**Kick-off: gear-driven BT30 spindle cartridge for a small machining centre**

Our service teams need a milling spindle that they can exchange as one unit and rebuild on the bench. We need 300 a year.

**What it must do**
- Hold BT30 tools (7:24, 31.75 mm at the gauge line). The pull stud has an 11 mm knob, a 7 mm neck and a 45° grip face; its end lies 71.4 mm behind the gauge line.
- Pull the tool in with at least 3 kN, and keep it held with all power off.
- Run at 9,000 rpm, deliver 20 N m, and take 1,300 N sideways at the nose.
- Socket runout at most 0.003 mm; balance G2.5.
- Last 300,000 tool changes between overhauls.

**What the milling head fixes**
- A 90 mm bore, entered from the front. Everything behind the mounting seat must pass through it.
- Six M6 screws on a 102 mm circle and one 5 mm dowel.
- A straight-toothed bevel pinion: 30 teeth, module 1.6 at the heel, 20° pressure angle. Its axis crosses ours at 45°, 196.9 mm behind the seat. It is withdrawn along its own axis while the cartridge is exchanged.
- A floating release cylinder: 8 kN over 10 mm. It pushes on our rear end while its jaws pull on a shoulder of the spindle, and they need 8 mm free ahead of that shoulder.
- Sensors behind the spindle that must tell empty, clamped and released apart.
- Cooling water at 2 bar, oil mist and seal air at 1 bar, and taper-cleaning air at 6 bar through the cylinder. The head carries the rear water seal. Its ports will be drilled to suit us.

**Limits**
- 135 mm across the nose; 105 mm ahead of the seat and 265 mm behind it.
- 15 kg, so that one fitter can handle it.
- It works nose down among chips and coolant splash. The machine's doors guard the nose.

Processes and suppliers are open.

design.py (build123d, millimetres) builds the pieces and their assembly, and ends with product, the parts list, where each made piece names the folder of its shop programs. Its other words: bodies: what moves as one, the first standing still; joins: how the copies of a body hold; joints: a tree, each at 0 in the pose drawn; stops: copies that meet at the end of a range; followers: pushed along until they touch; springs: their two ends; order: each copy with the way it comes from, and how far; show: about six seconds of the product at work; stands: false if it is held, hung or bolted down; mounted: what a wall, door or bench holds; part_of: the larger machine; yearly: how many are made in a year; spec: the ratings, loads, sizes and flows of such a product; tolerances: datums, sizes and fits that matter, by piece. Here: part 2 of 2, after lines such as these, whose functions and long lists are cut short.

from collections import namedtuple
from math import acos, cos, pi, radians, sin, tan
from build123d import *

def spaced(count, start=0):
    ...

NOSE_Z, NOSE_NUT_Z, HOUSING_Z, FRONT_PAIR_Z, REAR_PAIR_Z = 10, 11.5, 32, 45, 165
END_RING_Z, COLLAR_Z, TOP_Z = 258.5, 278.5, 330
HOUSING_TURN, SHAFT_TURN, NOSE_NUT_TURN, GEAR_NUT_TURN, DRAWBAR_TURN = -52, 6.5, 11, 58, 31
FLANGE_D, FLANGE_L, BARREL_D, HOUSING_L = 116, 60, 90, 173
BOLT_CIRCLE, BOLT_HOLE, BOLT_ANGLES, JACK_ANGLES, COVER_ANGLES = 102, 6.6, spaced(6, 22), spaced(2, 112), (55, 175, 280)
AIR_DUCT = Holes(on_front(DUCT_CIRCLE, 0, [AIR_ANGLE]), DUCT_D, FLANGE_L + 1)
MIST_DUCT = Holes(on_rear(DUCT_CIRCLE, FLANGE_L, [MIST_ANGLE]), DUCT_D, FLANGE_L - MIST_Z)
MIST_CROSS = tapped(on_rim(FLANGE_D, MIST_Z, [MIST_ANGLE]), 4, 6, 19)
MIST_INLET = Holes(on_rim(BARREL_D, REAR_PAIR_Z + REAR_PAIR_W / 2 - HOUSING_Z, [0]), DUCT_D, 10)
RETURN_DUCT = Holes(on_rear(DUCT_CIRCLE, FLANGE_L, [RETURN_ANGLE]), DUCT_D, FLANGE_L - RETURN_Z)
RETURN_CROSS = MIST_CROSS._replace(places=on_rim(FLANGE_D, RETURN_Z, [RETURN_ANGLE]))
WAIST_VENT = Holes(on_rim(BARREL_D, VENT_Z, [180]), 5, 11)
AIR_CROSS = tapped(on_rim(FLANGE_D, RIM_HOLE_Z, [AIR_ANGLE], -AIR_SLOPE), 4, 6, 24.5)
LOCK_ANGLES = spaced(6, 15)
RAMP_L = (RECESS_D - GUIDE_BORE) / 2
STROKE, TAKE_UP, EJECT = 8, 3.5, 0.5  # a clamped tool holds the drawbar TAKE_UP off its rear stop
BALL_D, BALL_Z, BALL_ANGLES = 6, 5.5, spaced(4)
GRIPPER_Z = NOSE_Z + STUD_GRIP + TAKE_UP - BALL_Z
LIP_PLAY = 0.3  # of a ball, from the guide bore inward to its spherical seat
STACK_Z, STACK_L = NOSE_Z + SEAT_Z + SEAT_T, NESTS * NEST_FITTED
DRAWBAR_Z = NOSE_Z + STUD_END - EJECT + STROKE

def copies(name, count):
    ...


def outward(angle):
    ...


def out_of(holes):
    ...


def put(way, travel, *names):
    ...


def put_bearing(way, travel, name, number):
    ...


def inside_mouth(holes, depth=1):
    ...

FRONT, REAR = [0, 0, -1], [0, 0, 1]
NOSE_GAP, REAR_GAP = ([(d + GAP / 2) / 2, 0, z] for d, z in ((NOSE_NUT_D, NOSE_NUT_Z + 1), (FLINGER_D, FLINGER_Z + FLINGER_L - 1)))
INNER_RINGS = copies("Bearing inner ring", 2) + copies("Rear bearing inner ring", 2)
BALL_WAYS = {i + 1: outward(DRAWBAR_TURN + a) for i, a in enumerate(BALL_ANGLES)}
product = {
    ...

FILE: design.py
    "joins": [["Collar pin-1", "Collar-1", "press"], ["Collar pin-1", "Drawbar-1", "press"],
              *[[ring, "Shaft-1", "press"] for ring in [*INNER_RINGS, "Bevel gear-1"]],
              *[[dowel, "Drawbar-1", "press"] for dowel in copies("Drawbar dowel", 2)],
              ["End ring-1", "Shaft-1", "glue"], ["Gripper-1", "Drawbar-1", "glue"], ["Gripper screw-1", "Gripper-1", "glue"],
              *[[screw, "Nose nut-1", "glue"] for screw in copies("Balance screw", 3) + copies("Key screw", 2)],
              *[[screw, "Gear nut-1", "glue"] for screw in copies("Lock screw", 3)],
              *[[screw, "Housing-1", "glue"] for screw in [*copies("Cover screw", 3), "Rear cover-1", "Duct plug-1", "Duct plug-3"]],
              ["Duct plug-2", "Front cover-1", "glue"]],
    "joints": [
        {"name": "rotation", "type": "hinge", "on": "housing", "moves": "spindle", "at": [0, 0, FRONT_PAIR_Z], "axis": REAR},
        {"name": "release", "type": "slide", "on": "spindle", "moves": "drawbar", "at": [0, 0, END_RING_Z], "axis": FRONT, "range": [0, STROKE]},
        *[{"name": f"grip {i}", "type": "slide", "on": "drawbar", "moves": f"ball {i}", "at": [0, 0, GRIPPER_Z + BALL_Z], "axis": way,
           "range": [-LIP_PLAY, RAMP_L]} for i, way in BALL_WAYS.items()],
    ],
    # The balls have no spring: they lie loose until a pull stud presses them against bore and ramp
    "followers": [{"joint": f"grip {i}", "between": [f"Ball-{i}", "Shaft-1"], "toward": 1} for i in BALL_WAYS],
    "stops": [{"joint": "release", "at": 0, "between": ["Drawbar-1", "End ring-1"]},
              {"joint": "release", "at": STROKE, "between": ["Drawbar-1", "Shaft-1"]}],
    "springs": [{"copy": "Disc spring stack-1", "from": ["spindle", [0, 0, STACK_Z]], "to": ["drawbar", [0, 0, STACK_Z + STACK_L]]}],
    "order": [
        {"put": ["Shaft-1"]},
        put_bearing(FRONT, 80, "Bearing", 2), put(FRONT, 65, "Inner spacer-1", "Outer spacer-1"), put_bearing(FRONT, 55, "Bearing", 1),
        put(FRONT, 40, "Labyrinth ring-1"), put(FRONT, 25, "Nose nut-1"),
        put(REAR, 230, "Housing-1"),
        put(outward(HOUSING_TURN), 15, "Sealing ring-1"), put(outward(HOUSING_TURN), 15, "Port plug-1"),
        put(out_of(RETURN_CROSS), 10, "Duct plug-1"), put(out_of(MIST_CROSS), 10, "Duct plug-3"), put(FRONT, 25, "Air O-ring-1"),
        {"group": "cover", "steps": [
            {"put": ["Front cover-1"]}, put(REAR, 15, "Cover O-ring-1"), put(out_of(AIR_CROSS), 10, "Duct plug-2")]},
        put(FRONT, 40, "@cover"), put(FRONT, 40, *copies("Cover screw", 3)),
        put_bearing(REAR, 100, "Rear bearing", 1), put(REAR, 85, "Inner spacer-2", "Rear outer spacer-1"),
        put_bearing(REAR, 80, "Rear bearing", 2), put(REAR, 65, "Rear cover-1"), put(REAR, 65, "Flinger-1"), put(REAR, 55, "Gear shim-1"),
        *[put(outward(a), 25, key) for key, a in zip(copies("Parallel key", 2), spaced(2, SHAFT_TURN))],
        put(REAR, 55, "Bevel gear-1"), put(REAR, 35, "Gear nut-1"),
        *[put(outward(GEAR_NUT_TURN + a), 15, screw) for screw, a in zip(copies("Lock screw", 3), LOCK_ANGLES[::2])],
        # The gripper draws the springs up as it is screwed on, and grease keeps the balls in
        {"group": "clamp", "steps": [
            {"put": ["Drawbar-1"]}, put(BALL_WAYS[1], 10, "Drawbar dowel-1"), put(BALL_WAYS[3], 10, "Drawbar dowel-2"),
            put(FRONT, 155, "Disc spring stack-1"), put(FRONT, 30, "Spring seat-1"), put(FRONT, 25, "Gripper-1"),
            put(BALL_WAYS[1], 15, "Gripper screw-1"), put(REAR, 70, "Drawbar O-ring-1"), put(REAR, 90, "End ring-1"),
            put(REAR, 65, "Drawbar O-ring-2"), put(REAR, 55, "Collar-1"), put(BALL_WAYS[1], 60, "Collar pin-1"),
            put(FRONT, 25, "Gripper O-ring-1"), *[put(way, 15, f"Ball-{i}") for i, way in BALL_WAYS.items()]]},
        put(REAR, 190, "@clamp"),
        put(FRONT, 15, *copies("Balance screw", 3)), put(FRONT, 15, *copies("Drive key", 2)), put(FRONT, 25, *copies("Key screw", 2)),
        put(REAR, 230, "Jacket O-ring-1"),
    ],
    "show": [{"move": {"release": STROKE}, "seconds": 1}, {"move": {"release": TAKE_UP}, "seconds": 1},
             {"move": {"rotation": 1080}, "seconds": 4, "steady": True}],
    "spec": {
        "size": [FLANGE_D, FLANGE_D, TOP_Z],
        "rpm": 10000,
        "mates": [["Shaft-1", "BT30 spindle", [0, 0, NOSE_Z], FRONT], ["Shaft-1", "shaft seat 7010"], ["Housing-1", "housing seat 7010"],
                  ["Housing-1", f"PCD {BOLT_CIRCLE}"]],
        # The head has the pinion, the water jacket's bore, and a floating release cylinder that hooks under the end ring
        "work": [{"drive": "release", "by": "fluid", "out": "release", "travel": STROKE, "rated": 8000}],
        "loads": [{"joint": "rotation", "newton_metres": 24}, {"joint": "release", "newtons": 8000},
                  {"on": "Shaft-1", "newtons": 1500, "way": [1, 0, 0], "at": [0, 0, NOSE_Z]}],
        "flows": [{"of": "air", "bar": 6, "in": [0, 0, TOP_Z - 1], "out": [0, 0, DRAWBAR_Z + 1], "bore": 3},
                  {"of": "air", "bar": 1, "in": inside_mouth(AIR_DUCT, FLANGE_L - 1), "out": NOSE_GAP},
                  *[{"of": "oil mist", "bar": 1, "in": inside_mouth(feed), "out": out}
                    for feed, end in ((MIST_DUCT, inside_mouth(RETURN_DUCT)), (MIST_INLET, REAR_GAP)) for out in (end, inside_mouth(WAIST_VENT))]],
    },
}
